**Kick-off: prototype running base for the hospital delivery robot**

We need a self-driving wheeled base that carries chemotherapy drugs from a hospital pharmacy to the wards. Pharmacists now walk each dose over. We are a start-up with one hospital waiting, and the first units must work there, with an escort, before we spend money on covers. This is the bare base. Plan for 20 a year.

**Load.** A 15 kg cold box. Its foot is 480 x 380 mm, with four M6 fixings 262 mm apart lengthwise and 340 mm across. Nurses lift it on, so its seat may be no higher than 420 mm.

**Route.** Indoor corridors and lifts, 10 mm door sills taken at full speed, 5 degree ramps, and parking on 1:12 with the power off. It must reach 1 m/s, fit within 750 x 550 mm in plan, and turn round within a 1.5 m circle. It has to map the corridor on all sides.

**Duty.** A 7 hour shift, then a full charge within 8 hours. The hospital has 150 W contactless pads, flush with the floor. They need our 100 mm receiving coil 15 to 30 mm above them, with no metal between.

**Safety.** A stop button must take away drive and bring the base to rest within 0.5 m on the level. Only a deliberate reset may restart it (ISO 13850). If it dies in a doorway, one nurse must be able to push it clear.

**Service.** Two people lift it into a van, so 55 kg at most without the cold box. The battery must come out while the base stands on its wheels.

**Cost.** Aim for €9,000 a unit in parts and labour. Our own small plate and bar shop makes the frame. It has no welding bay, and there is no money for moulds or dies.

## Design

**What the sills and ramps ask**

My first estimate for the base was 42 kg, but its pieces add up to about 47 kg. With the 15 kg box that is 62 kg, and I size the drive for that. Up 5 degrees at 0.3 m/s², with 2% rolling drag, it needs 62 × (0.86 + 0.3 + 0.2) = 84 N.

The sill is the harder case. I allow 1400 N upward on a wheel at full speed. The push runs from the sill's edge through the axle, so a 125 mm wheel also gets 904 N backward and a 160 mm wheel 775 N.

**Turning, and backing off the pad**

Two driven rear wheels with front castors would turn in the circle, and cost least. But a castor needs trail: 40 mm of it on a 125 mm wheel sweeps about 102 mm round its pivot. Castors also flip when the base backs off the pad, and push the nose sideways there. I steer both front wheels instead, with no trail, 242 mm apart and 523 mm ahead of the rear axle. Turned 77 degrees in opposite directions, they let the base spin about the middle of that axle. The farthest nose corner is then about 610 mm out, a 1.22 m circle.

Each fork is turned by a 2.2 N·m NEMA 23 stepper through a 10:1 worm gearbox: 2.2 × 10 × 0.7 = 15 N·m peak, 6 N·m rated, against an estimated 1.5 N·m to scrub a loaded tyre. A much higher ratio would lock itself, and a dead robot could then not be straightened by hand. At 10:1 about 3.5 N·m turns the fork, or 56 N at the tyre's rim. The price is that the motor must hold the angle.

The gearbox should not carry the weight. The kingpin's shoulder bears on a needle thrust bearing in the cross member, and the gearbox's bearings take only side load, an estimated 3.1 kN at a sill, still to be tested. The kingpin is 14 mm, the gearbox's bore. At its root a sill gives 904 N × 87.5 mm / 268 mm³ = 295 MPa, and about 420 MPa in the 3 mm root radius, so it is turned from 42CrMo4, which yields at 650 MPa. The wheel's two 608 bearings share 1.67 kN.

The cross member is 12 mm 6061 bar. With both wheels on a sill it bends with 1400 N × 55 mm = 77 N·m. At the bored section, about 820 mm³, that is 94 MPa of some 270. The backward push adds a twist of 904 N × 153.5 mm = 139 N·m, about 40 MPa of shear in the full bar; what it adds at the bored section is still to be worked out. Two 20 mm cheeks carry it, with three M8 and a dowel each.

**Keeping both driven wheels down**

Four wheels on a stiff frame rock, and a driven wheel that lifts stops the robot. Soft springs all round would cure that, but the coil's gap would change with the load. So each rear wheel sits on a swing arm that rests on a hard polyurethane buffer. Spring and wheel weight press down with 260 × 38/175 + 36 = 92 N, less than the 120 N or so that the wheel carries unladen, so the ride height stays fixed. Where the floor falls away the wheel follows 12 mm down, still pressing with about 80 N.

A sill puts 1400 × 175/89 − 260 × 38/89 = 2.6 kN on the buffer and squeezes it by an estimated 2 to 4.3 mm. The arm is free for 4.7 mm there, or 9 mm at the wheel, so the buffer's stiffness must be measured first. The backward push loads each pivot bush with 775 × 175/48 = 2.8 kN, or 24 MPa on 10 x 12 mm, of the 140 MPa or so that a PTFE-lined bronze bush bears in slow motion.

The wheels are bought hub motors with encoder and spring-applied brake. Separate gearmotors would need shafts, bearings and belts that we would have to make. Each hub must give 84 N × 0.08 m / 2 = 3.4 N·m of its 5 N·m rating. At 150 rpm the base runs 1.26 m/s. Parked on 1:12, each brake holds 2 N·m of its 8.

**A frame without welds**

A welded tube frame would be light, but we have no welding bay, and the gearbox seats would need machining after welding. Bent trays need a bend for every joint. At 20 a year and €9,000, flat pieces win: laser-cut 6061 side plates (6 mm), deck (10 mm) and upper floor (6 mm), and walls, posts and top plates sawn from bar. Most are joined with M5 screws into tapped edges, so those bars are at least 10 mm thick, and I pocket the large ones for mass.

The belly plate, end panels and rear camera bracket are laser-cut 5052. The fork cheeks are 4 mm stainless 304. Four small plastic shapes are printed in PA12, which needs no mould.

**Two storeys with a view between**

Battery, hub driver, fuses and charging receiver stand low, on the belly plate. Computer, router, converter and safety relay go in a box above, whose two top plates seat the cold box at 364 mm. Lips 490 mm apart hold its 480 mm foot.

The 135 mm gap between deck and upper floor gives the laser scanner its view, at about 232 mm. Four 50 x 10 mm posts cross that view. Broadside, each would hide up to 14 degrees; turned edge-on to the middle, each hides under 5.

The coil hangs in a printed cup under the belly plate, its face 21.5 mm over the floor with only plastic below it.

**Power, stop and leads**

The battery holds 705 Wh. At an estimated mean of 95 W, with half the shift parked, it lasts 7.4 hours. It charges at 5 A: 28 Ah / 5 A = 5.6 hours.

The stop button's two contacts feed a safety relay, which drops the contactor and brakes and takes the torque from all four motors. A reset button in the rear panel lets the relay close again. By ISO 13850 that may only permit a restart, so the software must wait for a fresh start command. The computer and the logic of both motor drivers stay on, so no wheel count is lost.

No cable crosses the steering joint. Each hub's motor and encoder leads, 6.5 and 5 mm, leave through its 12 mm axle bore. Most leads on the deck run under three screwed clips, and seven rise to the upper box through one grommet.

**Putting it together**

Deck, posts and cross walls come first, then the rear arms with their wheels. The front end is built on the cross member and screwed to the front wall. The forks go up through the gearboxes and are held by collars on top. The loaded belly plate follows from below, then the upper box. The battery slides in last from the far side, before that side plate closes the frame. To change it, nine side-plate screws, two battery screws and two plugs come out, with the robot standing.

**Check against the brief**

- Payload 15 kg: met. It bends a top plate with about 4 MPa of some 270. Seat height 364 mm of 420, and the four M6 fixings in the top plates, 262 x 340 mm apart: met.
- Plan size within 750 x 550 mm: met, 666 mm long with the front wheels straight and 498 mm wide over the isolator knob.
- Turning circle 1.22 m of 1.5: met. Speed 1.26 m/s, with 1 needed: met.
- 5 degree ramp and 1:12 parking: met on torque. Over a ramp's crest the coil cup keeps about 8 mm.
- 10 mm sills: to be tested. The side plates' guards round the rear hubs hang only 10 mm over the floor. They clear because the tyre climbs beside them, by under 1 mm with the arm at full bump. The tyre's own squeeze can use that up, so the guards must be made smaller before release. The deck's screws at the rear wall are also close, at an estimated 4.4 kN of 5.1 kN proof load.
- 7 hour shift: to be tested, as 95 W is an estimate without the safety scanners asked for below, and 705 Wh / 7 h allows only 100 W. Charge in 5.6 hours, or about 6.3 if left switched on: met, with over an hour to spare for the slower last part. Coil gap 21.5 mm, within 15 to 30: met.
- Stop within 0.5 m: to be tested. Brakes of 2 × 8 N·m give 200 N, so 0.25 m plus 0.06 m while they bite, if the tyres grip. But the rear tyres carry only about 320 N, and less as braking shifts weight forward, so they may skid. They must still give 112 N, or the top speed must come down. Restart only by reset: to be tested on each unit with the wheels raised.
- Pushing it clear: to be tested. Rolling takes about 12 N with both brake levers up, but crossed front wheels must first be turned.
- Mapping on all sides: to be tested. The posts hide under 5 degrees each and the rising leads about 12, which the base must fill in as it moves. The steering collars end only about 1 mm below the scan. Things lower than the scan are left to the depth camera in front and the plain camera behind.
- Mass about 47 kg of 55, estimated: met. Battery out while standing: met.
- €9,000: not costed; parts, shop hours and assembly must be priced before release. Flat blanks, bar stock, catalogue drives and printed plastic serve it.

Two weak spots remain, and both stay open. The front tyres lead the frame and there is no bumper, so a crash into a wall goes straight into the kingpins. One must be added ahead of the tyres before the trials; so far the cross member has only the tapped holes for it. And the scanner is not a certified protective sensor, so the escort stays. But 62 kg at 1.26 m/s can knock a patient down before the escort reaches the button. Before the base runs among patients or staff, certified safety scanners must watch every way it moves and stop it short of contact, and they will take a large share of the €9,000. The model does not have these safety scanners yet, so the need to run safely among people in the hospital is missed. Still to be worked out are where they can see past the wheels and posts, how far off they must trip the stop, how they join the safety relay's two channels, and what feeds them, as 100 W less 95 W leaves them only 5 W over a 7 hour shift.

design.py (build123d, millimetres) builds the pieces and their assembly, and ends with product, the parts list, where each made piece names the folder of its shop programs. Its other words: bodies: what moves as one, the first standing still; joins: how the copies of a body hold; joints: a tree, each at 0 in the pose drawn; stops: copies that meet at the end of a range; couples: gears, screws, belts and cables; rolls: how it runs on the floor; springs: their two ends; cables: drawn only; order: each copy with the way it comes from, and how far; show: about six seconds of the product at work; along: threaded on before the wire is fixed; bends: pressed aside as the other moves; carries: the load of its use; yearly: how many are made in a year; spec: the ratings, loads, sizes and flows of such a product; drives: what moves each axis; tools: tool points with their payload. Part 1 of 3:

FILE: design.py
"""Four-wheeled base of a hospital drug delivery robot: two steered front wheels, two hub motors on sprung arms.

x runs from the steering axes to the rear, z up from the floor; the buttons are on the near side, -y.
"""
import math
from functools import cache, partial
from typing import NamedTuple

from build123d import *


# ---------------------------------------------------------------- holes, screws and fits
UP, DOWN, FORE, AFT, NEAR, FAR = (0, 0, 1), (0, 0, -1), (-1, 0, 0), (1, 0, 0), (0, -1, 0), (0, 1, 0)
HANDS, SIDES = ("near", "far"), (-1, 1)
BASE = (Align.CENTER, Align.CENTER, Align.MIN)
PITCH = {3: 0.5, 4: 0.7, 5: 0.8, 6: 1, 8: 1.25}
CLEARANCE = {3: 3.4, 4: 4.5, 5: 5.5, 6: 6.6, 8: 9}
CAP_HEAD = {3: 5.5, 4: 7, 5: 8.5, 6: 10, 8: 13}
SUNK_HEAD = 2.24  # ISO 10642, in screw diameters
RUN_OUT = 3  # pitches drilled past a blind thread
LEAD = 0.5  # lead-in chamfer of seats and shaft ends
SLIP = 0.03  # play of a pilot or a shaft in its seat
PRESS = 0.02  # off the seats of dowels, keys and outer rings (N7); on the outside of a wrapped bush
BUSH_SQUEEZE = 0.6  # on rubber grommets
BOND = 0.1  # play of a bonded seat


class Holes(NamedTuple):
    """Like holes that go in one way. kind: clear, sunk, bored or tap for a screw of size d; ream, plain or flat (bottomed) of diameter d.

    mouth: the diameter of a countersink of their own.
    """
    kind: str
    d: float
    way: tuple
    spots: list
    depth: float
    through: bool = True
    mouth: float = 0


class Socket(NamedTuple):
    """A keyed socket with its plug on the face of a bought unit, for a cable of diameter d."""
    at: tuple
    way: tuple
    d: float


def circle(diameter, count, start=0):
    turns = [math.radians(start + 360 * k / count) for k in range(count)]
    return [(diameter / 2 * math.cos(a), diameter / 2 * math.sin(a)) for a in turns]


def both(*values):
    return sorted(s * v for v in values for s in SIDES)


def grid(xs, ys):
    return [(x, y) for x in xs for y in ys]


def level(points, z):
    return [(x, y, z) for x, y in points]


def mirrored(rows):
    """The holes of a piece's twin, mirrored about its XY plane."""
    return [r._replace(way=(*r.way[:2], -r.way[2]), spots=[(x, y, -z) for x, y, z in r.spots]) for r in rows]


# ---------------------------------------------------------------- axes
WHEELBASE = 523
STEER_Y = 121
STEER_POSE = (-77, 80)  # near and far fork, from straight ahead
STEER_RANGE = 90  # each way from straight
STEER_RATIO = 10  # does not lock itself: with the power off a hand turns the fork
FRONT_D, FRONT_W = 125, 36
REAR_D, REAR_W, REAR_Y = 160, 50, 191
FRONT_Z, REAR_Z = FRONT_D / 2, REAR_D / 2
SILL_H, SILL_N = 10, 1400  # a door sill at full speed, and its push upward on one wheel; it pushes a front wheel back with 904 N, a rear one with 775 N

# ---------------------------------------------------------------- lower frame
SIDE_Y, SIDE_T = 228, 6
SIDE_LOW, SIDE_TOP, NOSE_LOW = 31, 166, 91
NOSE_X, NOSE_SLANT, NOSE_R = -44, 14, 15
STEP_X, STEP_SLANT, STEP_R, CHIN_R = 98, 20, 25, 18
TAIL_R, TAIL_CORNER_R, TAIL_BLEND_R = 70, 20, 30
SLANT = 27  # of the slots, the hub window and the tail
SLOT_LOW, SLOT_TOP, SLOT_R = 64, 134, 4
SLOTS = ((160, 25), (233, 41), (322, 57))  # top front corner, width
HUB_WINDOW_X, HUB_WINDOW_R = 455, 40
SIDE_PITCH = 35
WALL_X, WALL_T, WALL_LOW, WALL_TOP = (131, 435), 10, 35, 125
WALL_SCREW_Z = [(WALL_LOW + WALL_TOP) / 2 + k * SIDE_PITCH for k in (-1, 0, 1)]
WALL_POCKET_H, WALL_POCKET_DEEP, POCKET_R = 48, 7, 9
WALL_POCKETS = (both(76), both(52, 156)), (136, 94)  # middles and widths, front and rear wall
SPARE_Y, SPARE_Z = both(148), (44, 54)  # tapped holes low in the front wall
SPACER_X, SPACER_L, SPACER_Z, SPACER_T = 30, 90, 119, 10
NOSE_SCREW_X = [k * SIDE_PITCH for k in (-1, 0, 1)]
SPACER_SCREW_X = both(SIDE_PITCH / 2)
DECK_T = 10
DECK_Z = WALL_TOP + DECK_T
DECK_OVERHANG, DECK_PLAY, DECK_R = 5, 0.5, 6
TONGUE_X, TONGUE_Y, TONGUE_ROOT_R = 568, 125, 30  # carries the swing arms
RELIEF_X, RELIEF_Y = WHEELBASE - 35, 118  # from here on the tongue is cut back, so that the brakes rise past its edges
DECK_OPENINGS = ((178, 325, -90, 160), (446, 476, -45, 45))  # x from, to, y from, to
DECK_SCREW_Y = (both(50, 135), both(45, 75, 105, 135))  # front and rear wall; the rear ones stand across the roots of the tongue
BELLY_SCREW_Y = both(70, 190)
BELLY_T, BELLY_OVERHANG = 3, 3
POST_X, POST_Y, POST_W, POST_T, POST_TURN = (148, 421), 169, 50, 10, 47
POST_SCREW_X = both(16)

MEMBER_W, MEMBER_T, MEMBER_Z = 80, 12, 210
MEMBER_TOP = MEMBER_Z + MEMBER_T
BUMPER_Y = both(105, 138)  # tapped holes in the front edge
CHEEK_Y, CHEEK_T = 168, 20
CHEEK_MID = CHEEK_Y + CHEEK_T / 2
CHEEK_STEP_Z, CHEEK_LOW, CHEEK_CHIN_Z = 170, 110, 161
CHEEK_NOTCH_X, CHEEK_NOTCH_H = -7, 6
CHEEK_R = 4.5  # inside corners
CHEEK_SCREW_Z, CHEEK_DOWEL, CHEEK_DOWEL_X = (120, 140, 160), 5, -14
# Three M8 hold each end of the cross member down, set toward the cheek's inner face, where the wheel pries. Tightened to 9 kN (15 N m), the rear one
# sees 10 kN at a sill, of its 13 kN proof load, and a stress amplitude of 13 MPa.
MEMBER_SCREW_X, MEMBER_SCREW_INSET = (-28, 0, 28), 8
BRACKET_W, BRACKET_T, BRACKET_LOW = 50, 10, 80
BRACKET_X = WALL_X[0] - WALL_T / 2 - BRACKET_T
BRACKET_SCREWS = grid(both(16), (92, 112))
ANGLE_X, ANGLE_W, ANGLE_H, ANGLE_FOOT, ANGLE_T = 531, 100, 33, 26, 3  # the rear camera's bracket
ANGLE_SCREW_Y, ANGLE_SCREW_X, REAR_CAMERA_SCREW_Y, REAR_CAMERA_SCREW_Z = both(38), -18, both(25), 20
TRIM_T, TRIM_LIP = 1.5, 5  # edge trim of the deck's openings
CLIP_AT = {"hub": (420, 10), "board": (337, -97), "bus": (350, -17)}  # lead clips on the deck
MOTOR_LEAD, SIGNAL_LEAD = 6.5, 5  # across the sheath: 3 x 1.5 mm2; up to 8 screened cores
CLIP_SLOTS, CLIP_SCREW_Y = ((-18, MOTOR_LEAD), (-6, SIGNAL_LEAD), (6, SIGNAL_LEAD), (18, MOTOR_LEAD)), both(32)  # y and size of each slot
CLIP_W, CLIP_FOOT, CLIP_H, CLIP_LEAD_Z, CLIP_BRIDGE = 10, 3, 12, 7, 48
# The tyre guard lies on the deck, where the tread runs down past the rear wall: its gap is under 8 mm, and still open at full bump; y outward from the tyre's middle
GUARD_T, GUARD_X, GUARD_Y, GUARD_SCREWS = 2, (429, 474), (-46, 36), grid([436], (-37, 25))
GUARD_EDGE, GUARD_GAP, GUARD_R = 455, 5, 14
GUARD_NOTCH_X, GUARD_NOTCH_Y = 444, (-28, 14)  # round the post

# ---------------------------------------------------------------- upper box
FLOOR_Z, FLOOR_T, FLOOR_Y, FLOOR_RIM, FLOOR_R = 270, 6, 234, 15, 2
FLOOR_TOP = FLOOR_Z + FLOOR_T
BOX_X, BOX_L, BOX_Y, BOX_T, BOX_H = -8, 530, 200, 12, 90
BOX_MID = BOX_X + BOX_L / 2
BOX_FOOT_X = [BOX_MID + x for x in both(77, 232)]
BOX_POCKET_Z, BOX_POCKET_H, BOX_POCKET_DEEP = 321, 48, 8
BOX_POCKETS = [(BOX_MID + x, 184) for x in both(145)]  # middle, length
TOP_L, TOP_T, TOP_Z = 150, 12, 352
TOP_SCREW_X = (39, 109)
TOP_POCKET_X, TOP_POCKET, TOP_POCKET_Y, TOP_POCKET_DEEP = TOP_L / 2, (92, 112), (-122, 0, 122), 9
PAYLOAD_SPOTS = grid([134], both(170))  # M6 for the cold box
LIP_X, LIP_T, LIP_H, LIP_L = 14, 12, 18, 340
LIP_SCREW_Y = both(40, 140)
PANEL_T, PANEL_LOW, PANEL_TOP, PANEL_SCREW_Z = 2, 293, 360, (307, 351)
WINDOW, WINDOW_R, WINDOW_Z = (100, 45), 8, 330
VENT, VENT_PITCH, VENTS = (40, 5), 12, 25  # in the rear panel
ISOLATOR_AT, ISOLATOR_FLANGE, ISOLATOR_HOLE, ISOLATOR_SCREWS = (253, 309), 65, 46, grid(both(26), both(26))
KNOCK_OUT, KNOCK_OUT_SEAM = (22, 8), 0.8  # for a cable, in each side of the isolator's case
STOP_AT, STOP_HOLE, STOP_TRAVEL = (338, 329), 22.3, 4  # hole of a 22 mm pilot device, IEC 60947-5-1
STOP_KEY, STOP_KEY_TOP = 3.2, 24.1 - STOP_HOLE / 2  # its key notch, IEC 60947-5-1
STOP_RECESS = 40  # room for the ring nut's socket
RESET_AT, RESET_TRAVEL = (-176, 326), 3  # in the rear panel
ANTENNA_X, ANTENNA_Z, ANTENNA_PITCH, ANTENNA_L, ANTENNA_OUT, ANTENNA_LEAN = 252, 353, 18, 180, 28, 7
KNUCKLE, KNUCKLE_SPAN, KNUCKLE_PIN = (12, 10), (-7, 10), 3.5  # each antenna's hinge: section, from and to along the blade, head of its pin
BLADE_T, BLADE_ROWS = 8, ((KNUCKLE_SPAN[1], 8), (110, 15), (ANTENNA_L, 15))  # the blade flares from its neck: along it, width
ANTENNA_SPOTS = [x * ANTENNA_PITCH for x in both(0.5, 1.5)]
SMA_HOLE, SMA_D, SMA_PITCH = 6.5, 6.35, 0.706  # SMA bulkhead jack, 1/4-36
MOUNT_L, MOUNT_H, MOUNT_T = 76, 19, 5
CAMERA, CAMERA_SCREW_Y = (25, 90, 25), both(22.5)
HOOD, HOOD_BACK, HOOD_EAR, HOOD_SCREW_Y = (34, 110, 45), 5, 4, both(64)
NEST = (92, 37)  # inside the black frame behind the window
GROMMET_AT, GROMMET_HOLE = (215, -105), 40
GROMMET_SPOTS, GROMMET_LEADS = [(0, 0), *circle(20, 6)], (5, 6.5, 4, 4, 4, 6, 6)  # a hole that grips each lead
SCANNER_AT, SCANNER_D, SCANNER_H, SCANNER_SCREWS = (270, 0), 100, 72, circle(70, 3)

# ---------------------------------------------------------------- steering
GEARBOX_H, GEARBOX_FOOT, GEARBOX_IN, GEARBOX_OUT, WORM_Y = 56, 40, 57, 40, 30  # size 030 worm gearbox
GEARBOX_Z = MEMBER_Z - GEARBOX_H / 2
SPIGOT_D, SPIGOT_H, GEARBOX_SCREWS = 55, 4, circle(65, 4, 45)  # its side flange
HOLLOW_D, HOLLOW_L, KING_D, KING_KEY = 20, 63, 14, (5, 5, 32)  # its hollow shaft; key DIN 6885 A
STEPPER_X, STEPPER, STEPPER_L, STEPPER_PILOT, STEPPER_SHAFT = 56, 57, 76, 38.1, 8  # NEMA 23
STEPPER_SCREWS = grid(both(23.57), both(23.57))
FRONT_BEARING = (8, 22, 7)  # 608
# The wheel's weight goes from the kingpin's shoulder through a needle thrust bearing into the cross member; the gearbox's two bearings take the side load.
# A sill gives 1.4 kN up (the needles bear 25 kN) and 0.9 kN back: 3.1 kN on the gearbox's lower bearing, and 294 MPa at the stem's root,
# 420 MPa in its radius, against a yield strength of 650. The keyway faces along the wheel's bolt, where a sill does not bend the stem.
KING_ROOT_R, KING_TURN = 3, 90
KING_BEARING, KING_WASHER = (10, 24, 5.75), 2.75  # AXK 1024 on an LS 1024 washer, under an AS 1024
KING_PASS, SPIGOT_PLAY, KING_BEARING_PLAY = 11, 0.2, 0.3
KING_SEAT_Z = MEMBER_Z + SPIGOT_H + SPIGOT_PLAY
COLLAR_D, COLLAR_H, COLLAR_GAP = 30, 8.5, 0.3
ANGLE_RING = (22, 2)  # bore and height of the steering encoder's magnet, on the collar
COLLAR_LOW = MEMBER_TOP + COLLAR_GAP
KING_TOP = COLLAR_LOW + COLLAR_H
COLLAR_STEP = KING_TOP - ANGLE_RING[1]
COLLAR_MID = (COLLAR_LOW + COLLAR_STEP) / 2
KING_FLAT, KING_FLAT_L = 4, 7  # for the collar's set screw
KING_FLANGE_D, KING_FLANGE_T, KING_PILOT, KING_PILOT_L, KING_SCREWS = 42, 7, 12, 6, circle(32, 4, 45)
READER_X, READER_GAP, READER_H, READER_W, READER_SCREW_Y = 30, 1.5, 5, 18, both(5)  # the steering encoder's read head
FORK_L, FORK_GAP, CROWN_T, CROWN_TOP = 67, 45, 12, 140
FORK_T, FORK_KNEE_Z, FORK_TOE_Z, FORK_TOE_W, FORK_R = 4, 116, 49, 40, 4
FORK_SCREW_X, FORK_DOWEL_X, FORK_DOWEL, FORK_DOWEL_PLAY = both(28), both(5.5), 4, 0.1
CROWN_MID = CROWN_TOP - CROWN_T / 2
FRONT_RIM_D, SLEEVE_D, SLEEVE_BORE = 96, 12, 8.2
SPACER_RING_L, SLEEVE_L = (FORK_GAP - FRONT_W) / 2, FRONT_W - 2 * FRONT_BEARING[2]

# ---------------------------------------------------------------- hub motor: z outward from the middle of the tyre, y up
BAND_D, SHELL_D, SHELL_LIP = 134, 124, 2
HUB_BOSS_D, HUB_BOSS_Z, CAP_D, CAP_T = 60, 28, 38, 3
STATOR_D, STACK, COVER_SCREWS = 95, (-14, 10), circle(112, 6)
AXLE_D, AXLE_END, AXLE_BORE, AXLE_FLAT = 20, -108, 12, 8  # two flats; the leads leave through the bore
BRAKE_D, BRAKE_BACK, BRAKE_FRONT = 88, -66, -28  # its back is the shoulder that the arm stops on
LEVER_Z, LEVER_T, LEVER_L, LEVER_W, LEVER_ROOT_D, LEVER_SWING = -48, 4, 78, 14, 70, 45  # the brake's hand release

# ---------------------------------------------------------------- swing arms: y outward from the pivot, z from the floor
# On a level floor each arm lies on its buffer, as its wheel carries 120 N (160 loaded) and spring and own weight give 90 N.
# Over a dip, or on a ramp taken askew, the wheel follows the floor 12 mm down and still presses on it with 80 N.
# A sill puts 2.6 kN on the buffer and squeezes it 2 to 4.3 mm; the arm is free for 4.7 mm of it, or 9 mm at the wheel, and nothing else meets on the way.
PIVOT_Y, PIVOT_Z, PIVOT_D, PIVOT_L = 16, 98, 10, 80
PIN_D = PIVOT_D - 0.02  # f7, in hangers reamed H7
BUSH_D, BUSH_L, BUSH_FLANGE, BUSH_PLAY, ARM_PLAY = 12, 12, (18, 1), 0.05, 0.1  # wrapped bush ISO 3547, for an H7 seat and an f7 pin
BUSH_ROOT_R = 1  # under its flange
BUSH_MOUTH = BUSH_D + 2 * BUSH_ROOT_R  # both ends of the seat are countersunk, so that the flanges lie flat
ARM_W, ARM_H, ARM_HEEL, ARM_L = 60, 35, 12, REAR_Y + BRAKE_BACK - PIVOT_Y
SEAT_L, SEAT_W, CLAMP_GAP, CLAMP_T = 40, AXLE_D + 0.1, 1, 12
SEAT_Y, SEAT_Z = ARM_L - SEAT_L / 2, REAR_Z + AXLE_FLAT
ARM_LOW = REAR_Z - AXLE_FLAT + CLAMP_GAP
ARM_TOP = ARM_LOW + ARM_H
CLAMP_SCREWS = grid(both(19), both(11))
BUFFER_D, BUFFER_H, BUFFER_STUD = 25, WALL_TOP - ARM_TOP, 8
BUMP = 3  # degrees up into the buffer
SPRING_Y, SPRING_D, SPRING_WIRE, SPRING_COILS, SPRING_FREE, SPRING_FITTED = 38, 20, 2.8, 5.5, 40, 28  # 22 N/mm, 260 N as fitted
SPRING_SEAT_Z, SPRING_POCKET = WALL_TOP - SPRING_FITTED, SPRING_D + 1.5
DROOP_SHANK, DROOP_L, DROOP_HEAD, DROOP_THREAD = 8, 35, (13, 5.5), (6, 11)  # shoulder screw ISO 7379 8 x 35, through the spring
DROOP_GAP, DROOP_HOLE, DROOP_RECESS = 3, 9.5, 15
DROOP_SEAT_Z = WALL_TOP - DROOP_L + DROOP_GAP
DROOP = math.degrees(math.atan(DROOP_GAP / (SPRING_Y + DROOP_HEAD[0] / 2)))
# Arms and hangers are milled to width. Each end of an arm runs on a shim ring, picked from 0.1 to 1 mm to suit the hangers as screwed down, for 0.1 to 0.2 of end float.
SHIM_D, SHIM_BORE, SHIM_T = 16, PIVOT_D + 0.1, 0.5  # DIN 988
SHIM_X = ARM_W / 2 + BUSH_FLANGE[1] + ARM_PLAY
HANGER_L, HANGER_H, HANGER_T, HANGER_SCREW_Y = 100, 40, 10, both(13, 39)
HANGER_X = [WHEELBASE + x for x in both(SHIM_X + SHIM_T + HANGER_T / 2)]

# ---------------------------------------------------------------- electrics: length, width, height, and where the foot's middle stands
# The pack is screwed to the rear wall; with the far side plate off and its two plugs pulled, it slides out of the standing robot.
BATTERY, BATTERY_SCREW_Y, BATTERY_SCREW_Z = (95, 380, 82), both(45), 48
BATTERY_FUSE, BATTERY_FUSE_AT = (24, 12, 6), (26, 60)  # the cap over its charge port's blade fuse, on the far end
BATTERY_AT = (WALL_X[1] - WALL_T / 2 - BATTERY[0] / 2, BATTERY[1] / 2 - SIDE_Y + DECK_PLAY)
CHARGER, CHARGER_AT, CHARGER_SCREWS = (165, 80, 84), (242.5, -182), grid(both(70), both(25))
CHARGER_VENT, CHARGER_VENT_Z, CHARGER_VENT_PITCH, CHARGER_VENTS = (3, 22), 22, 6, 24
DRIVER, DRIVER_AT, DRIVER_SCREWS = (150, 90, 32), (245, 178), grid(both(65), both(30))
FUSES, FUSES_AT, FUSES_SCREWS = (120, 44, 30), (250, 101), grid(both(50), [0])
CONTACTOR, CONTACTOR_AT, CONTACTOR_SCREWS = (60, 40, 44), (245, -100), grid(both(20), [0])
# The coil hangs under the belly plate with its ferrite upward, so no metal lies round it or between it and the floor pad.
COIL_AT, COIL_D, COIL_H, COIL_PLUG, COIL_PLUG_HOLE = (212, 0), 100, 10, (-29.5, -25), 20
CARRIER_D, CARRIER_H, CARRIER_T, CARRIER_RAMP, CARRIER_SCREWS = 140, 12, 1.5, 7, circle(116, 4, 45)
STEER_DRIVER, STEER_DRIVER_AT, STEER_DRIVER_SCREWS = (104, 60, 102), (39, 0), grid((-39, -9), both(20))
COMPUTER, COMPUTER_AT, COMPUTER_SCREWS = (170, 290, 30), (92, 35), grid(both(70), both(152))
ROUTER, ROUTER_AT, ROUTER_SCREWS = (130, 80, 40), (290, 0), grid(both(72), both(25))
CONVERTER, CONVERTER_AT, CONVERTER_SCREWS = (100, 60, 32), (290, 130), grid(both(57), both(18))
RELAY, RELAY_AT, RELAY_SCREWS = (115, 100, 23), (430, -100), grid(both(64), both(40))
EAR_T = 2
BOARD, BOARD_T, BOARD_AT, BOARD_SCREWS, BOARD_LIFT = (110, 72), 1.6, (423, -88), grid(both(50), both(31)), 6
BOARD_TOP = DECK_Z + BOARD_LIFT + BOARD_T
BOARD_PLUGS = {  # middle of each socket
    "supply": (-39, -29), "relay": (-22, -29), "contactor": (-3, -29), "near brake": (18, -29), "far brake": (36, -29),
    "hub driver": (-34, 29), "steering driver": (-16, 29), "computer": (6, 29), "charger": (20, 29)}


def post_places(z):
    """Each post stands edge on to the middle of the robot."""
    return [Pos(x, s * POST_Y, z) * Rot(0, 0, s * turn) * Rot(90, 0, 0) for x, turn in zip(POST_X, (-POST_TURN, POST_TURN)) for s in SIDES]


def shifted(at, points):
    return [(at[0] + x, at[1] + y) for x, y in points]


POST_SPOTS = [tuple((place * Pos(x, 0, 0)).position)[:2] for place in post_places(0) for x in POST_SCREW_X]
GUARD_SPOTS = [(x, s * (REAR_Y + y)) for s in SIDES for x, y in GUARD_SCREWS]

# ---------------------------------------------------------------- the holes of each piece, in its own frame
SIDE_HOLES = [Holes("sunk", 5, DOWN, level(shifted((SPACER_X, SPACER_Z), grid(NOSE_SCREW_X, [0])) + grid(WALL_X, WALL_SCREW_Z), SIDE_T), SIDE_T)]
WALL_HOLES = [
    *[Holes("tap", 5, (-s, 0, 0), level(grid([s * SIDE_Y], WALL_SCREW_Z), WALL_T / 2), 12, False) for s in SIDES],
    Holes("tap", 5, (0, 1, 0), level(grid(BELLY_SCREW_Y, [WALL_LOW]), WALL_T / 2), 12, False)]
WALL_DECK_HOLES = [Holes("tap", 5, (0, -1, 0), level(grid(ys, [WALL_TOP]), WALL_T / 2), 12, False) for ys in DECK_SCREW_Y]
WALL_BRACKET_HOLES = Holes("clear", 5, DOWN, level([p for y in both(CHEEK_MID) for p in shifted((y, 0), BRACKET_SCREWS)], WALL_T), WALL_T)
WALL_SPARE_HOLES = Holes("tap", 3, DOWN, level(grid(SPARE_Y, SPARE_Z), WALL_T), WALL_T)
WALL_BATTERY_HOLES = Holes("clear", 5, UP, level(grid(BATTERY_SCREW_Y, [BATTERY_SCREW_Z]), 0), WALL_T)
DECK_HOLES = {
    "walls": Holes("sunk", 5, DOWN, level([(x, y) for x, ys in zip(WALL_X, DECK_SCREW_Y) for y in ys], DECK_T), DECK_T),
    "hangers": Holes("sunk", 5, DOWN, level(grid(HANGER_X, HANGER_SCREW_Y), DECK_T), DECK_T),
    "droop": Holes("tap", DROOP_THREAD[0], UP, level(grid([WHEELBASE], both(PIVOT_Y + SPRING_Y)), 0), DECK_T),
    "guards": Holes("tap", 4, DOWN, level(GUARD_SPOTS, DECK_T), DECK_T),
    "board": Holes("tap", 3, DOWN, level(shifted(BOARD_AT, BOARD_SCREWS), DECK_T), DECK_T),
    "angle": Holes("tap", 4, DOWN, level(grid([ANGLE_X + ANGLE_SCREW_X], ANGLE_SCREW_Y), DECK_T), DECK_T),
    "clips": Holes("tap", 4, DOWN, level([p for at in CLIP_AT.values() for p in shifted(at, grid([0], CLIP_SCREW_Y))], DECK_T), DECK_T),
    "posts": Holes("sunk", 5, UP, level(POST_SPOTS, 0), DECK_T)}
BELLY_HOLES = {
    "walls": Holes("clear", 5, UP, level(grid(WALL_X, BELLY_SCREW_Y), 0), BELLY_T),
    "carrier": Holes("clear", 4, DOWN, level(shifted(COIL_AT, CARRIER_SCREWS), BELLY_T), BELLY_T),
    "units": Holes("clear", 4, UP, level(shifted(CHARGER_AT, CHARGER_SCREWS) + shifted(DRIVER_AT, DRIVER_SCREWS) + shifted(FUSES_AT, FUSES_SCREWS)
                                         + shifted(CONTACTOR_AT, CONTACTOR_SCREWS), 0), BELLY_T)}
POST_H = FLOOR_Z - DECK_Z
POST_HOLES = [Holes("tap", 5, (0, way, 0), level(grid(POST_SCREW_X, [y]), 0), 12, False) for y, way in ((0, 1), (POST_H, -1))]
MEMBER_HOLES = {
    "cheeks": Holes("sunk", 8, DOWN, level(grid(MEMBER_SCREW_X, both(CHEEK_Y + MEMBER_SCREW_INSET)), MEMBER_T), MEMBER_T),
    "gearboxes": Holes("sunk", 6, DOWN, level([p for y in both(STEER_Y) for p in shifted((0, y), GEARBOX_SCREWS)], MEMBER_T), MEMBER_T),
    "driver": Holes("sunk", 4, DOWN, level(shifted(STEER_DRIVER_AT, STEER_DRIVER_SCREWS), MEMBER_T), MEMBER_T),
    "readers": Holes("tap", 3, DOWN, level([p for y in both(STEER_Y) for p in shifted((READER_X, y), grid([0], READER_SCREW_Y))], MEMBER_T), 7, False),
    "dowels": Holes("ream", CHEEK_DOWEL + SLIP, UP, level(grid([CHEEK_DOWEL_X], both(CHEEK_MID)), 0), 6.5, False),
    "bumper": Holes("tap", 3, AFT, level(grid([-MEMBER_W / 2], BUMPER_Y), MEMBER_T / 2), 7, False)}
CHEEK_HOLES = {
    "spacer": Holes("bored", 5, UP, level(shifted((SPACER_X, SPACER_Z), grid(SPACER_SCREW_X, [0])), 0), CHEEK_T),
    "member": Holes("tap", 8, (0, -1, 0), level(grid(MEMBER_SCREW_X, [MEMBER_Z]), MEMBER_SCREW_INSET), 20, False),
    "dowel": Holes("ream", CHEEK_DOWEL - PRESS, (0, -1, 0), [(CHEEK_DOWEL_X, MEMBER_Z, CHEEK_T / 2)], 10, False),
    "bracket": Holes("tap", 6, FORE, level(grid([BRACKET_X], CHEEK_SCREW_Z), CHEEK_T / 2), 17, False)}
BRACKET_HOLES = {
    "cheek": Holes("sunk", 6, DOWN, level(grid([0], CHEEK_SCREW_Z), BRACKET_T), BRACKET_T),
    "wall": Holes("tap", 5, DOWN, level(BRACKET_SCREWS, BRACKET_T), BRACKET_T)}
SPACER_W = SIDE_Y - CHEEK_Y - CHEEK_T
SPACER_HOLES = [Holes("tap", 5, (0, 1, 0), level(grid(SPACER_SCREW_X, [0]), 0), 13, False),
                Holes("tap", 5, (0, -1, 0), level(grid(NOSE_SCREW_X, [SPACER_W]), 0), 12, False)]
FLOOR_HOLES = {
    "posts": Holes("sunk", 5, DOWN, level(POST_SPOTS, FLOOR_T), FLOOR_T),
    "scanner": Holes("sunk", 5, DOWN, level(shifted(SCANNER_AT, SCANNER_SCREWS), FLOOR_T), FLOOR_T),
    "units": Holes("tap", 4, DOWN, level(shifted(COMPUTER_AT, COMPUTER_SCREWS) + shifted(ROUTER_AT, ROUTER_SCREWS) + shifted(CONVERTER_AT, CONVERTER_SCREWS)
                                         + shifted(RELAY_AT, RELAY_SCREWS), FLOOR_T), FLOOR_T),
    "walls": Holes("sunk", 5, UP, level(grid(BOX_FOOT_X, both(BOX_Y + BOX_T / 2)), 0), FLOOR_T)}
BOX_HOLES = [
    Holes("sunk", 5, DOWN, level(grid([BOX_X + x for x in TOP_SCREW_X] + [BOX_X + BOX_L - x for x in TOP_SCREW_X], [TOP_Z + TOP_T / 2]), BOX_T), BOX_T),
    Holes("tap", 5, (0, 1, 0), level(grid(BOX_FOOT_X, [FLOOR_TOP]), BOX_T / 2), 12, False),
    *[Holes("tap", 4, (-s, 0, 0), level(grid([BOX_MID + s * BOX_L / 2], PANEL_SCREW_Z), BOX_T / 2), 10, False) for s in SIDES]]
SWITCH_HOLES = [
    Holes("tap", 4, DOWN, level(shifted(ISOLATOR_AT, ISOLATOR_SCREWS), BOX_T), BOX_T),
    Holes("plain", SMA_HOLE, DOWN, level(shifted((ANTENNA_X, ANTENNA_Z), grid(ANTENNA_SPOTS, [0])), BOX_T), BOX_T)]
TOP_HOLES = {
    "lip": Holes("sunk", 5, UP, level(grid([LIP_X], LIP_SCREW_Y), 0), TOP_T),
    "hood": Holes("tap", 4, UP, level(grid([LIP_X], HOOD_SCREW_Y), 0), TOP_T),
    "payload": Holes("tap", 6, UP, level(PAYLOAD_SPOTS, 0), TOP_T),
    **{s: Holes("tap", 5, (0, -s, 0), level(grid(TOP_SCREW_X, [s * BOX_Y]), TOP_T / 2), 10, False) for s in SIDES}}
LIP_HOLES = [Holes("tap", 5, UP, level(grid([0], LIP_SCREW_Y), 0), 10, False)]
PANEL_HOLES = Holes("clear", 4, DOWN, level(grid(both(BOX_Y + BOX_T / 2), PANEL_SCREW_Z), PANEL_T), PANEL_T)
ANGLE_HOLES = {
    "deck": Holes("clear", 4, DOWN, level(grid([ANGLE_SCREW_X], ANGLE_SCREW_Y), ANGLE_T), ANGLE_T),
    "camera": Holes("clear", 4, AFT, level(grid([-ANGLE_T], REAR_CAMERA_SCREW_Y), REAR_CAMERA_SCREW_Z), ANGLE_T)}
HOOD_HOLES = {
    "plate": Holes("clear", 4, UP, level(grid([LIP_X], HOOD_SCREW_Y), -HOOD_EAR), HOOD_EAR),
    "camera": Holes("clear", 3, FORE, level(grid([HOOD[0]], CAMERA_SCREW_Y), WINDOW_Z - TOP_Z), HOOD_BACK)}
CROWN_HOLES = [
    Holes("sunk", 5, UP, level(KING_SCREWS, CROWN_TOP - CROWN_T), CROWN_T),
    Holes("ream", KING_PILOT, DOWN, [(0, 0, CROWN_TOP)], CROWN_T),
    *[Holes("tap", 5, (0, -s, 0), level(grid(FORK_SCREW_X, [s * FORK_GAP / 2]), CROWN_MID), 14, False) for s in SIDES],
    *[Holes("ream", FORK_DOWEL - PRESS, (0, -s, 0), level(grid(FORK_DOWEL_X, [s * FORK_GAP / 2]), CROWN_MID), 7, False) for s in SIDES]]
FORK_HOLES = [
    Holes("clear", 5, DOWN, level(grid(FORK_SCREW_X, [CROWN_MID]), FORK_T), FORK_T),
    Holes("ream", FORK_DOWEL + FORK_DOWEL_PLAY, DOWN, level(grid(FORK_DOWEL_X, [CROWN_MID]), FORK_T), FORK_T),
    Holes("plain", SLEEVE_BORE, DOWN, [(0, FRONT_Z, FORK_T)], FORK_T)]
KING_HOLES = [Holes("tap", 5, UP, level(KING_SCREWS, CROWN_TOP), KING_FLANGE_T)]
COLLAR_HOLES = [Holes("tap", 4, AFT, [(-COLLAR_D / 2, 0, COLLAR_MID)], (COLLAR_D - KING_BEARING[0]) / 2 + 1)]
ARM_HOLES = {
    "clamp": Holes("tap", 5, UP, level(shifted((0, SEAT_Y), CLAMP_SCREWS), ARM_LOW), 16, False),
    "recess": Holes("flat", DROOP_RECESS, UP, [(0, SPRING_Y, SEAT_Z)], DROOP_SEAT_Z - SEAT_Z, False),
    "spring": Holes("flat", SPRING_POCKET, DOWN, [(0, SPRING_Y, ARM_TOP)], ARM_TOP - SPRING_SEAT_Z, False),
    "droop": Holes("plain", DROOP_HOLE, DOWN, [(0, SPRING_Y, SPRING_SEAT_Z)], SPRING_SEAT_Z - DROOP_SEAT_Z),
    "buffer": Holes("tap", 6, DOWN, [(0, SEAT_Y, ARM_TOP)], BUFFER_STUD + 2, False),
    "pivot mouth": Holes("plain", PIVOT_D, FORE, [(ARM_W / 2, 0, PIVOT_Z)], BUSH_L / 2, False, mouth=BUSH_MOUTH),
    "pivot": Holes("ream", BUSH_D, AFT, [(-ARM_W / 2, 0, PIVOT_Z)], ARM_W, mouth=BUSH_MOUTH)}
HANGER_HOLES = {
    "deck": Holes("tap", 5, (0, -1, 0), level(grid(HANGER_SCREW_Y, [WALL_TOP]), 0), 12, False),
    "pins": Holes("ream", PIVOT_D, DOWN, level(grid(both(PIVOT_Y), [PIVOT_Z]), HANGER_T / 2), HANGER_T),
    "set": Holes("tap", 4, (0, 1, 0), level(grid(both(PIVOT_Y), [WALL_TOP - HANGER_H]), 0), PIVOT_Z - PIVOT_D / 2 + 1 - WALL_TOP + HANGER_H)}
CLAMP_HOLES = [Holes("clear", 5, UP, level(CLAMP_SCREWS, 0), CLAMP_T)]
GUARD_HOLES = Holes("clear", 4, DOWN, level(GUARD_SCREWS, GUARD_T), GUARD_T)
CLIP_HOLES = Holes("clear", 4, DOWN, level(grid([0], CLIP_SCREW_Y), CLIP_FOOT), CLIP_FOOT)
BOARD_HOLES = Holes("plain", 3.2, DOWN, level(BOARD_SCREWS, BOARD_T), BOARD_T)


# ================================================================ features
def bore_of(row):
    """The diameter of a row's holes; threads are plain, at their major diameter."""
    return CLEARANCE[row.d] if row.kind in ("clear", "sunk", "bored") else row.d


def counterbore_of(row):
    return CAP_HEAD[row.d] + 1.5, row.d + 0.5


def drill(*rows):
    """Cuts rows of holes in the part that is being built."""
    for row in rows:
        with Locations(*[Plane(spot, z_dir=row.way) for spot in row.spots]):
            Cylinder(bore_of(row) / 2, row.depth, align=BASE, mode=Mode.SUBTRACT)
            if row.kind == "sunk":
                head = SUNK_HEAD * row.d / 2
                Cone(head, row.d / 2, head - row.d / 2, align=BASE, mode=Mode.SUBTRACT)
            if row.kind == "bored":
                wide, deep = counterbore_of(row)
                Cylinder(wide / 2, deep, align=BASE, mode=Mode.SUBTRACT)
            if row.mouth:
                Cone(row.mouth / 2, row.d / 2, (row.mouth - row.d) / 2, align=BASE, mode=Mode.SUBTRACT)
            elif row.kind == "ream":
                Cone(row.d / 2 + 0.3, row.d / 2, 0.3, align=BASE, mode=Mode.SUBTRACT)
            if row.kind == "tap" and not row.through:
                Cylinder((row.d - PITCH[row.d]) / 2, row.depth + RUN_OUT * PITCH[row.d], align=BASE, mode=Mode.SUBTRACT)


def rounded(*corners):
    """A flat outline through corners (x, y) or (x, y, radius)."""
    with BuildSketch() as outline:
        Polygon(*[c[:2] for c in corners], align=None)
        for c in corners:
            if len(c) == 3:
                fillet(outline.vertices().sort_by_distance((c[0], c[1], 0))[0], c[2])
    return outline.sketch


def boxes(*spans, r=0):
    """Rectangles, each (x from, x to, y from, y to), with corners of radius r."""
    with BuildSketch() as outline:
        for x0, x1, y0, y1 in spans:
            with Locations(((x0 + x1) / 2, (y0 + y1) / 2)):
                Rectangle(x1 - x0, y1 - y0)
        if r:
            fillet(outline.vertices(), r)
    return outline.sketch


def section(profile):
    """Half the section of a round piece, from its corners (diameter, z) or (diameter, z, radius)."""
    with BuildSketch(Plane.XZ) as half:
        add(rounded(*[(d / 2, *rest) for d, *rest in profile]))
    return half.sketch


def ring_profile(outer, bore, z0, z1, lead=0.0):
    if not lead:
        return [(bore, z0), (outer, z0), (outer, z1), (bore, z1)]
    return [(bore + 2 * lead, z0), (outer - 2 * lead, z0), (outer, z0 + lead), (outer, z1 - lead),
            (outer - 2 * lead, z1), (bore + 2 * lead, z1), (bore, z1 - lead), (bore, z0 + lead)]


def turned(profile, *rows):
    with BuildPart() as piece:
        revolve(section(profile), Axis.Z)
        drill(*rows)
    return piece.part


def plate(outline, thickness, *rows, low=0):
    with BuildPart() as piece:
        extrude(Pos(0, 0, low) * outline, thickness, dir=UP)
        drill(*rows)
    return piece.part


def twin(near):
    with BuildPart() as far:
        add(near)
        mirror(about=Plane.XY, mode=Mode.REPLACE)
    return far.part


def lean(rise, angle):
    return rise * math.tan(math.radians(angle))


# ================================================================ lower frame
def tangent_corners(radius):
    """Where the slant touches a circle about the rear axle."""
    return WHEELBASE + radius * math.cos(math.radians(SLANT)), REAR_Z + radius * math.sin(math.radians(SLANT))


def hub_window():
    x, z = tangent_corners(HUB_WINDOW_R)
    top_rear = (x - lean(SLOT_TOP - z, SLANT), SLOT_TOP)
    with BuildSketch() as window:
        Polygon((HUB_WINDOW_X, SLOT_TOP), (HUB_WINDOW_X + lean(SLOT_TOP - REAR_Z + HUB_WINDOW_R / 2, SLANT), REAR_Z - HUB_WINDOW_R / 2), (x, z), top_rear, align=None)
        with Locations((WHEELBASE, REAR_Z)):
            Circle(HUB_WINDOW_R)
        Polygon((HUB_WINDOW_X, SLOT_TOP), (HUB_WINDOW_X, 0), (HUB_WINDOW_X + lean(SLOT_TOP, SLANT), 0), align=None, mode=Mode.SUBTRACT)
        fillet(window.vertices().sort_by(Axis.Y)[0], NOSE_R)
        fillet(window.vertices().group_by(Axis.Y)[-1], SLOT_R)
    return window.sketch


def side_outline():
    x, z = tangent_corners(TAIL_R)
    shift = lean(SLOT_TOP - SLOT_LOW, SLANT)
    with BuildSketch() as outline:
        add(rounded((NOSE_X, SIDE_TOP, NOSE_R), (NOSE_X + lean(SIDE_TOP - NOSE_LOW, NOSE_SLANT), NOSE_LOW, NOSE_R), (STEP_X, NOSE_LOW, STEP_R),
                    (STEP_X + lean(NOSE_LOW - SIDE_LOW, STEP_SLANT), SIDE_LOW, CHIN_R), (WHEELBASE, SIDE_LOW), (x, z),
                    (x - lean(SIDE_TOP - z, SLANT), SIDE_TOP, TAIL_CORNER_R)))
        with Locations((WHEELBASE, REAR_Z)):  # guard round the rear hub
            Circle(TAIL_R)
        fillet(outline.vertices().sort_by_distance((WHEELBASE - TAIL_R, SIDE_LOW, 0))[0], TAIL_BLEND_R)
        for x0, w in SLOTS:
            add(rounded((x0, SLOT_TOP, SLOT_R), (x0 + shift, SLOT_LOW, SLOT_R), (x0 + shift + w, SLOT_LOW, SLOT_R), (x0 + w, SLOT_TOP, SLOT_R)), mode=Mode.SUBTRACT)
        add(hub_window(), mode=Mode.SUBTRACT)
    return outline.sketch


def make_near_side_plate():
    with BuildPart() as side:
        extrude(side_outline(), SIDE_T, dir=UP)
        drill(*SIDE_HOLES)
    return side.part


def make_far_side_plate():
    return twin(make_near_side_plate())


def wall_outline():
    return boxes((-SIDE_Y, SIDE_Y, WALL_LOW, WALL_TOP))


def wall_pockets(which):
    middles, wide, z = WALL_POCKETS[0][which], WALL_POCKETS[1][which], WALL_SCREW_Z[1]
    return boxes(*[(y - wide / 2, y + wide / 2, z - WALL_POCKET_H / 2, z + WALL_POCKET_H / 2) for y in middles], r=POCKET_R)


def cross_wall(which, *rows):
    with BuildPart() as wall:
        extrude(wall_outline(), WALL_T)
        extrude(Pos(0, 0, WALL_T) * wall_pockets(which), -WALL_POCKET_DEEP, mode=Mode.SUBTRACT)
        drill(*WALL_HOLES, WALL_DECK_HOLES[which], *rows)
    return wall.part


def make_front_wall():
    return cross_wall(0, WALL_BRACKET_HOLES, WALL_SPARE_HOLES)


def make_rear_wall():
    return cross_wall(1, WALL_BATTERY_HOLES)


def deck_outline():
    front, rear, edge = WALL_X[0] - WALL_T / 2, WALL_X[1] + WALL_T / 2 + DECK_OVERHANG, SIDE_Y - DECK_PLAY
    notch = CHEEK_MID - BRACKET_W / 2 - DECK_OVERHANG
    half = [(front - DECK_OVERHANG, notch, 2), (front + DECK_PLAY, notch, 2), (front + DECK_PLAY, edge, 2), (rear, edge, 2), (rear, TONGUE_Y, TONGUE_ROOT_R),
            (RELIEF_X - (TONGUE_Y - RELIEF_Y), TONGUE_Y, DECK_R), (RELIEF_X, RELIEF_Y, DECK_R), (TONGUE_X, RELIEF_Y, DECK_R)]
    with BuildSketch() as outline:
        add(rounded(*[(x, -y, r) for x, y, r in half], *half[::-1]))
        add(boxes(*DECK_OPENINGS, r=2 * DECK_R), mode=Mode.SUBTRACT)
    return outline.sketch


def make_deck():
    with BuildPart() as deck:
        extrude(deck_outline(), DECK_T, dir=UP)
        drill(*DECK_HOLES.values())
    return deck.part


def make_belly_plate():
    over, edge = WALL_T / 2 + BELLY_OVERHANG, SIDE_Y - DECK_PLAY
    with BuildPart() as belly:
        extrude(boxes((WALL_X[0] - over, WALL_X[1] + over, -edge, edge), r=FLOOR_R), BELLY_T)
        with Locations(*shifted(COIL_AT, [COIL_PLUG])):  # the charging coil's socket stands up through this
            Hole(COIL_PLUG_HOLE / 2)
        drill(*BELLY_HOLES.values())
    return belly.part


def post_outline():
    return boxes((-POST_W / 2, POST_W / 2, 0, POST_H))


def make_post():
    return plate(post_outline(), POST_T, *POST_HOLES, low=-POST_T / 2)


def member_outline():
    return boxes((-MEMBER_W / 2, MEMBER_W / 2, -CHEEK_Y - CHEEK_T, CHEEK_Y + CHEEK_T))


MEMBER_BORES = [(SPIGOT_D + SLIP, SPIGOT_H + SPIGOT_PLAY), (KING_BEARING[1] + KING_BEARING_PLAY, KING_SEAT_Z - MEMBER_Z + KING_BEARING[2]), (KING_PASS, MEMBER_T)]  # diameter, depth


def make_cross_member():
    with BuildPart() as member:
        extrude(member_outline(), MEMBER_T)
        mouths = (0, MEMBER_BORES[0][1])
        for y in both(STEER_Y):  # gearbox register, thrust bearing's seat, way for the kingpin's neck
            with Locations((0, y)):
                for d, deep in MEMBER_BORES:
                    Cylinder(d / 2, deep, align=BASE, mode=Mode.SUBTRACT)
            for (d, _), z in zip(MEMBER_BORES, mouths):
                with Locations((0, y, z)):
                    Cone(d / 2 + LEAD, d / 2, LEAD, align=BASE, mode=Mode.SUBTRACT)
        drill(*MEMBER_HOLES.values())
    return member.part


def cheek_outline():
    x = MEMBER_W / 2
    notch = CHEEK_CHIN_Z - (CHEEK_NOTCH_X + x)  # the chin falls at 45 degrees
    heel = notch - CHEEK_NOTCH_H
    return rounded((-x, MEMBER_Z), (-x, CHEEK_CHIN_Z), (CHEEK_NOTCH_X, notch, CHEEK_R), (CHEEK_NOTCH_X, heel), (CHEEK_NOTCH_X + heel - CHEEK_LOW, CHEEK_LOW),
                   (BRACKET_X, CHEEK_LOW), (BRACKET_X, CHEEK_STEP_Z), (x, CHEEK_STEP_Z, CHEEK_R), (x, MEMBER_Z))

def make_near_cheek():
    return plate(cheek_outline(), CHEEK_T, *CHEEK_HOLES.values())


def make_far_cheek():
    return twin(make_near_cheek())


def bracket_outline():
    return boxes((-BRACKET_W / 2, BRACKET_W / 2, BRACKET_LOW, CHEEK_STEP_Z))


def make_cheek_bracket():
    return plate(bracket_outline(), BRACKET_T, *BRACKET_HOLES.values())


def spacer_outline():
    return boxes((-SPACER_L / 2, SPACER_L / 2, 0, SPACER_W))


def make_nose_spacer():
    return plate(spacer_outline(), SPACER_T, *SPACER_HOLES, low=-SPACER_T / 2)


def make_rear_bracket():
    t = ANGLE_T  # bent at an inside radius of one thickness
    with BuildPart() as angle:
        bent = rounded((-ANGLE_FOOT, 0), (0, 0, 2 * t), (0, ANGLE_H), (-t, ANGLE_H), (-t, t, t), (-ANGLE_FOOT, t))
        extrude(Plane.XZ * bent, ANGLE_W / 2, both=True)
        drill(*ANGLE_HOLES.values())
    return angle.part


def make_coil_carrier():
    """A cup under the belly plate; its sloping rim rides over what it meets."""
    with BuildPart() as carrier:
        revolve(section([(0, 0), (CARRIER_D - 2 * CARRIER_RAMP, 0), (CARRIER_D, CARRIER_RAMP), (CARRIER_D, CARRIER_H),
                         (COIL_D + 0.6, CARRIER_H), (COIL_D + 0.6, CARRIER_T), (0, CARRIER_T)]), Axis.Z)
        with Locations(*level(CARRIER_SCREWS, CARRIER_H)):
            Hole(2.5, 8)  # M4 heat-set inserts; their knurl melts into the wall
    return carrier.part


def guard_outline():
    (front, tip), (inner, outer), flank = GUARD_X, GUARD_Y, REAR_W / 2 + GUARD_GAP
    left, right = GUARD_NOTCH_Y
    return rounded((front, inner, 2), (tip, inner, 2), (tip, -flank, 2), (GUARD_EDGE, -flank, GUARD_R), (GUARD_EDGE, flank, GUARD_R), (tip, flank, 2), (tip, outer, 2),
                   (front, outer, 2), (front, right, 2), (GUARD_NOTCH_X, right, 3), (GUARD_NOTCH_X, left, 3), (front, left, 2))


def make_tyre_guard():
    return plate(guard_outline(), GUARD_T, GUARD_HOLES)


def make_lead_clip():
    """A bridge that is screwed down over the leads; the deck shuts each in its slot."""
    foot = CLIP_SCREW_Y[1] + CLIP_W / 2
    with BuildPart() as clip:
        extrude(boxes((-CLIP_W / 2, CLIP_W / 2, -foot, foot), r=3), CLIP_FOOT)
        extrude(boxes((-CLIP_W / 2, CLIP_W / 2, -CLIP_BRIDGE / 2, CLIP_BRIDGE / 2)), CLIP_H)
        with BuildSketch(Plane.YZ):  # slots, each with a lead-in
            for y, d in CLIP_SLOTS:
                with Locations((y, 0)):
                    SlotCenterToCenter(2 * CLIP_LEAD_Z, d, rotation=90)
                    Trapezoid(d + 2 * LEAD, LEAD, 45, align=(Align.CENTER, Align.MIN))
        extrude(amount=CLIP_W / 2, both=True, mode=Mode.SUBTRACT)
        drill(CLIP_HOLES)
    return clip.part


def make_control_board():
    return plate(boxes((-BOARD[0] / 2, BOARD[0] / 2, -BOARD[1] / 2, BOARD[1] / 2)), BOARD_T, BOARD_HOLES)


# ================================================================ upper box
def floor_outline():
    with BuildSketch() as outline:
        add(boxes((BOX_X - FLOOR_RIM, BOX_X + BOX_L + FLOOR_RIM, -FLOOR_Y, FLOOR_Y), r=FLOOR_R))
        with Locations(GROMMET_AT):
            Circle(GROMMET_HOLE / 2, mode=Mode.SUBTRACT)
    return outline.sketch


def make_upper_floor():
    return plate(floor_outline(), FLOOR_T, *FLOOR_HOLES.values())


def box_outline():
    return boxes((BOX_X, BOX_X + BOX_L, FLOOR_TOP, FLOOR_TOP + BOX_H))


def box_pockets():
    return boxes(*[(x - w / 2, x + w / 2, BOX_POCKET_Z - BOX_POCKET_H / 2, BOX_POCKET_Z + BOX_POCKET_H / 2) for x, w in BOX_POCKETS], r=POCKET_R)


def box_wall():
    with BuildPart() as wall:
        extrude(box_outline(), BOX_T)
        extrude(box_pockets(), BOX_POCKET_DEEP, mode=Mode.SUBTRACT)
        drill(*BOX_HOLES)
    return wall.part


def button_key(at):
    x, y = at
    return boxes((x - STOP_KEY / 2, x + STOP_KEY / 2, y, y + STOP_KEY_TOP), r=1.1)


def button_hole(at):
    """The hole of a 22 mm push button, with the notch that keeps it from turning."""
    with BuildSketch() as hole:
        add(button_key(at))
        with Locations(at):
            Circle(STOP_HOLE / 2)
    return hole.sketch


def make_near_box_wall():
    with BuildPart() as wall:
        add(box_wall())
        with Locations(ISOLATOR_AT):
            Hole(ISOLATOR_HOLE / 2)
        with Locations(STOP_AT):
            Cylinder(STOP_RECESS / 2, BOX_POCKET_DEEP, align=BASE, mode=Mode.SUBTRACT)
        extrude(button_hole(STOP_AT), BOX_T, mode=Mode.SUBTRACT)
        drill(*SWITCH_HOLES)
    return wall.part


def make_far_box_wall():
    return twin(box_wall())


def top_outline():
    return boxes((0, TOP_L, -BOX_Y, BOX_Y))


def top_pockets():
    long, wide = TOP_POCKET
    return boxes(*[(TOP_POCKET_X - long / 2, TOP_POCKET_X + long / 2, y - wide / 2, y + wide / 2) for y in TOP_POCKET_Y], r=POCKET_R)


def make_top_plate():
    with BuildPart() as top:
        extrude(top_outline(), TOP_T)
        extrude(top_pockets(), TOP_POCKET_DEEP, mode=Mode.SUBTRACT)
        drill(*TOP_HOLES.values())
    return top.part


def lip_outline():
    return boxes((-LIP_T / 2, LIP_T / 2, -LIP_L / 2, LIP_L / 2))


def make_lip():
    return plate(lip_outline(), LIP_H, *LIP_HOLES)


def panel_blank():
    return plate(boxes((-BOX_Y - BOX_T, BOX_Y + BOX_T, PANEL_LOW, PANEL_TOP), r=1), PANEL_T, PANEL_HOLES)


def make_front_panel():
    with BuildPart() as panel:
        add(panel_blank())
        with BuildSketch():
            with Locations((0, WINDOW_Z)):
                RectangleRounded(*WINDOW, WINDOW_R)
        extrude(amount=PANEL_T, mode=Mode.SUBTRACT)
    return panel.part


def make_rear_panel():
    with BuildPart() as panel:
        add(panel_blank())
        with BuildSketch():
            with Locations((0, (PANEL_LOW + PANEL_TOP) / 2)), GridLocations(VENT_PITCH, 0, VENTS, 1):
                SlotOverall(*VENT, rotation=90)
            add(button_hole(RESET_AT))
        extrude(amount=PANEL_T, mode=Mode.SUBTRACT)
    return panel.part


def make_camera_mount():
    deep, wide, high = HOOD
    ear = HOOD_SCREW_Y[1] + 8
    with BuildPart() as hood:
        extrude(boxes((LEAD, deep, -wide / 2, wide / 2), r=2), -high)
        extrude(boxes((LEAD, 2 * LIP_X, -ear, ear), r=4), -HOOD_EAR)
        with BuildSketch(Plane.YZ):  # nest for the camera
            with Locations((0, WINDOW_Z - TOP_Z)):
                RectangleRounded(*NEST, WINDOW_R - 2)
        extrude(amount=deep - HOOD_BACK, mode=Mode.SUBTRACT)
        with BuildSketch(Plane.YZ):  # way for its plug
            with Locations((0, WINDOW_Z - TOP_Z)):
                RectangleRounded(24, 18, 3)
        extrude(amount=deep, mode=Mode.SUBTRACT)
        drill(*HOOD_HOLES.values())
    return hood.part


def make_antenna_mount():
    with BuildPart() as mount:
        with BuildSketch():
            SlotOverall(MOUNT_L, MOUNT_H)
        extrude(amount=MOUNT_T)
        fillet(mount.edges().group_by(Axis.Z)[-1], 2)
        with Locations(*grid(ANTENNA_SPOTS, [0])):
            Hole(SMA_HOLE / 2 + 0.2)
    return mount.part


# ================================================================ fork: z on the steering axis, from the floor; y along the wheel's bolt
def crown_outline():
    return boxes((-FORK_L / 2, FORK_L / 2, -FORK_GAP / 2, FORK_GAP / 2))


def make_fork_crown():
    return plate(crown_outline(), CROWN_T, *CROWN_HOLES, low=CROWN_TOP - CROWN_T)


def fork_outline():
    half = [(FORK_TOE_W / 2, FORK_TOE_Z, FORK_R), (FORK_L / 2, FORK_KNEE_Z, FORK_R), (FORK_L / 2, CROWN_TOP, 1)]
    return rounded(*half, *[(-x, z, r) for x, z, r in half[::-1]])


def make_fork_cheek():
    return plate(fork_outline(), FORK_T, *FORK_HOLES)


def kingpin_profile():
    """Nothing is pressed on it: it slides up through the gearbox and the thrust bearing."""
    pilot, stem, neck, flange_top = KING_PILOT - SLIP, KING_D - SLIP, KING_BEARING[0] - SLIP, CROWN_TOP + KING_FLANGE_T
    foot = CROWN_TOP - KING_PILOT_L
    return [(0, foot), (pilot - 2 * LEAD, foot), (pilot, foot + LEAD), (pilot, CROWN_TOP), (KING_FLANGE_D - 2 * LEAD, CROWN_TOP), (KING_FLANGE_D, CROWN_TOP + LEAD),
            (KING_FLANGE_D, flange_top - LEAD), (KING_FLANGE_D - 2 * LEAD, flange_top), (stem, flange_top, KING_ROOT_R),
            (stem, KING_SEAT_Z - 0.3), (stem - 0.6, KING_SEAT_Z), (neck, KING_SEAT_Z), (neck, KING_TOP - LEAD), (neck - 2 * LEAD, KING_TOP), (0, KING_TOP)]


KING_KEYWAY, KING_KEY_X = (KING_KEY[2], KING_KEY[0] - PRESS), -(KING_D / 2 - 3)  # DIN 6885, P9, and its floor


def make_kingpin():
    with BuildPart() as pin:
        revolve(section(kingpin_profile()), Axis.Z)
        with BuildSketch(Plane.YZ.offset(KING_KEY_X)):
            with Locations((0, GEARBOX_Z)):
                SlotOverall(*KING_KEYWAY, rotation=90)
        extrude(amount=-KING_D, mode=Mode.SUBTRACT)
        with BuildSketch(Plane.YZ.offset(-KING_FLAT)):
            with Locations((0, COLLAR_MID)):
                Rectangle(KING_D, KING_FLAT_L)
        extrude(amount=-KING_D, mode=Mode.SUBTRACT)
        drill(*KING_HOLES)
    return pin.part


def collar_profile():
    bore, step = KING_BEARING[0], ANGLE_RING[0] - BOND
    return [(bore + 2 * LEAD, COLLAR_LOW), (COLLAR_D - 2 * LEAD, COLLAR_LOW), (COLLAR_D, COLLAR_LOW + LEAD), (COLLAR_D, COLLAR_STEP), (step, COLLAR_STEP),
            (step, KING_TOP - LEAD), (step - 2 * LEAD, KING_TOP), (bore, KING_TOP), (bore, COLLAR_LOW + LEAD)]


def make_collar():
    return turned(collar_profile(), *COLLAR_HOLES)


def make_wheel_spacer():
    return turned(ring_profile(SLEEVE_D, SLEEVE_BORE, 0, SPACER_RING_L))


def make_wheel_sleeve():
    return turned(ring_profile(SLEEVE_D, SLEEVE_BORE, 0, SLEEVE_L))


# ================================================================ rear suspension
def make_swing_arm():
    with BuildPart() as arm:
        extrude(Pos(0, 0, ARM_LOW) * boxes((-ARM_W / 2, ARM_W / 2, -ARM_HEEL, ARM_L)), ARM_H)
        with BuildSketch(Plane.XY.offset(ARM_LOW)):  # room for the leads, and the axle's seat
            add(boxes((-ARM_W / 2, ARM_W / 2, -ARM_HEEL, ARM_L - SEAT_L), (-SEAT_W / 2, SEAT_W / 2, 0, ARM_L)))
        extrude(amount=SEAT_Z - ARM_LOW, mode=Mode.SUBTRACT)
        drill(*ARM_HOLES.values())
    return arm.part


def make_axle_clamp():
    return plate(boxes((-ARM_W / 2, ARM_W / 2, -SEAT_L / 2, SEAT_L / 2)), CLAMP_T, *CLAMP_HOLES)


def make_pivot_hanger():
    return plate(boxes((-HANGER_L / 2, HANGER_L / 2, WALL_TOP - HANGER_H, WALL_TOP)), HANGER_T, *HANGER_HOLES.values(), low=-HANGER_T / 2)


def make_arm_spring():
    return turned(ring_profile(SPRING_D, SPRING_D - 2 * SPRING_WIRE, 0, SPRING_FITTED))


def make_pivot_bush():
    bore, outside, (flange_d, flange_t) = PIN_D + BUSH_PLAY, BUSH_D + PRESS, BUSH_FLANGE
    return turned([(bore + 0.6, -flange_t), (flange_d, -flange_t), (flange_d, 0), (outside, 0, BUSH_ROOT_R), (outside, BUSH_L - 0.3), (outside - 0.6, BUSH_L), (bore, BUSH_L), (bore, 0.3 - flange_t)])


def make_pivot_shim():
    return turned(ring_profile(SHIM_D, SHIM_BORE, 0, SHIM_T))


def make_buffer():
    stud = ARM_HOLES["buffer"].d
    return turned([(0, -BUFFER_STUD), (stud, -BUFFER_STUD), (stud, 0), (BUFFER_D, 0), (BUFFER_D, BUFFER_H - 2), (BUFFER_D - 4, BUFFER_H), (0, BUFFER_H)])
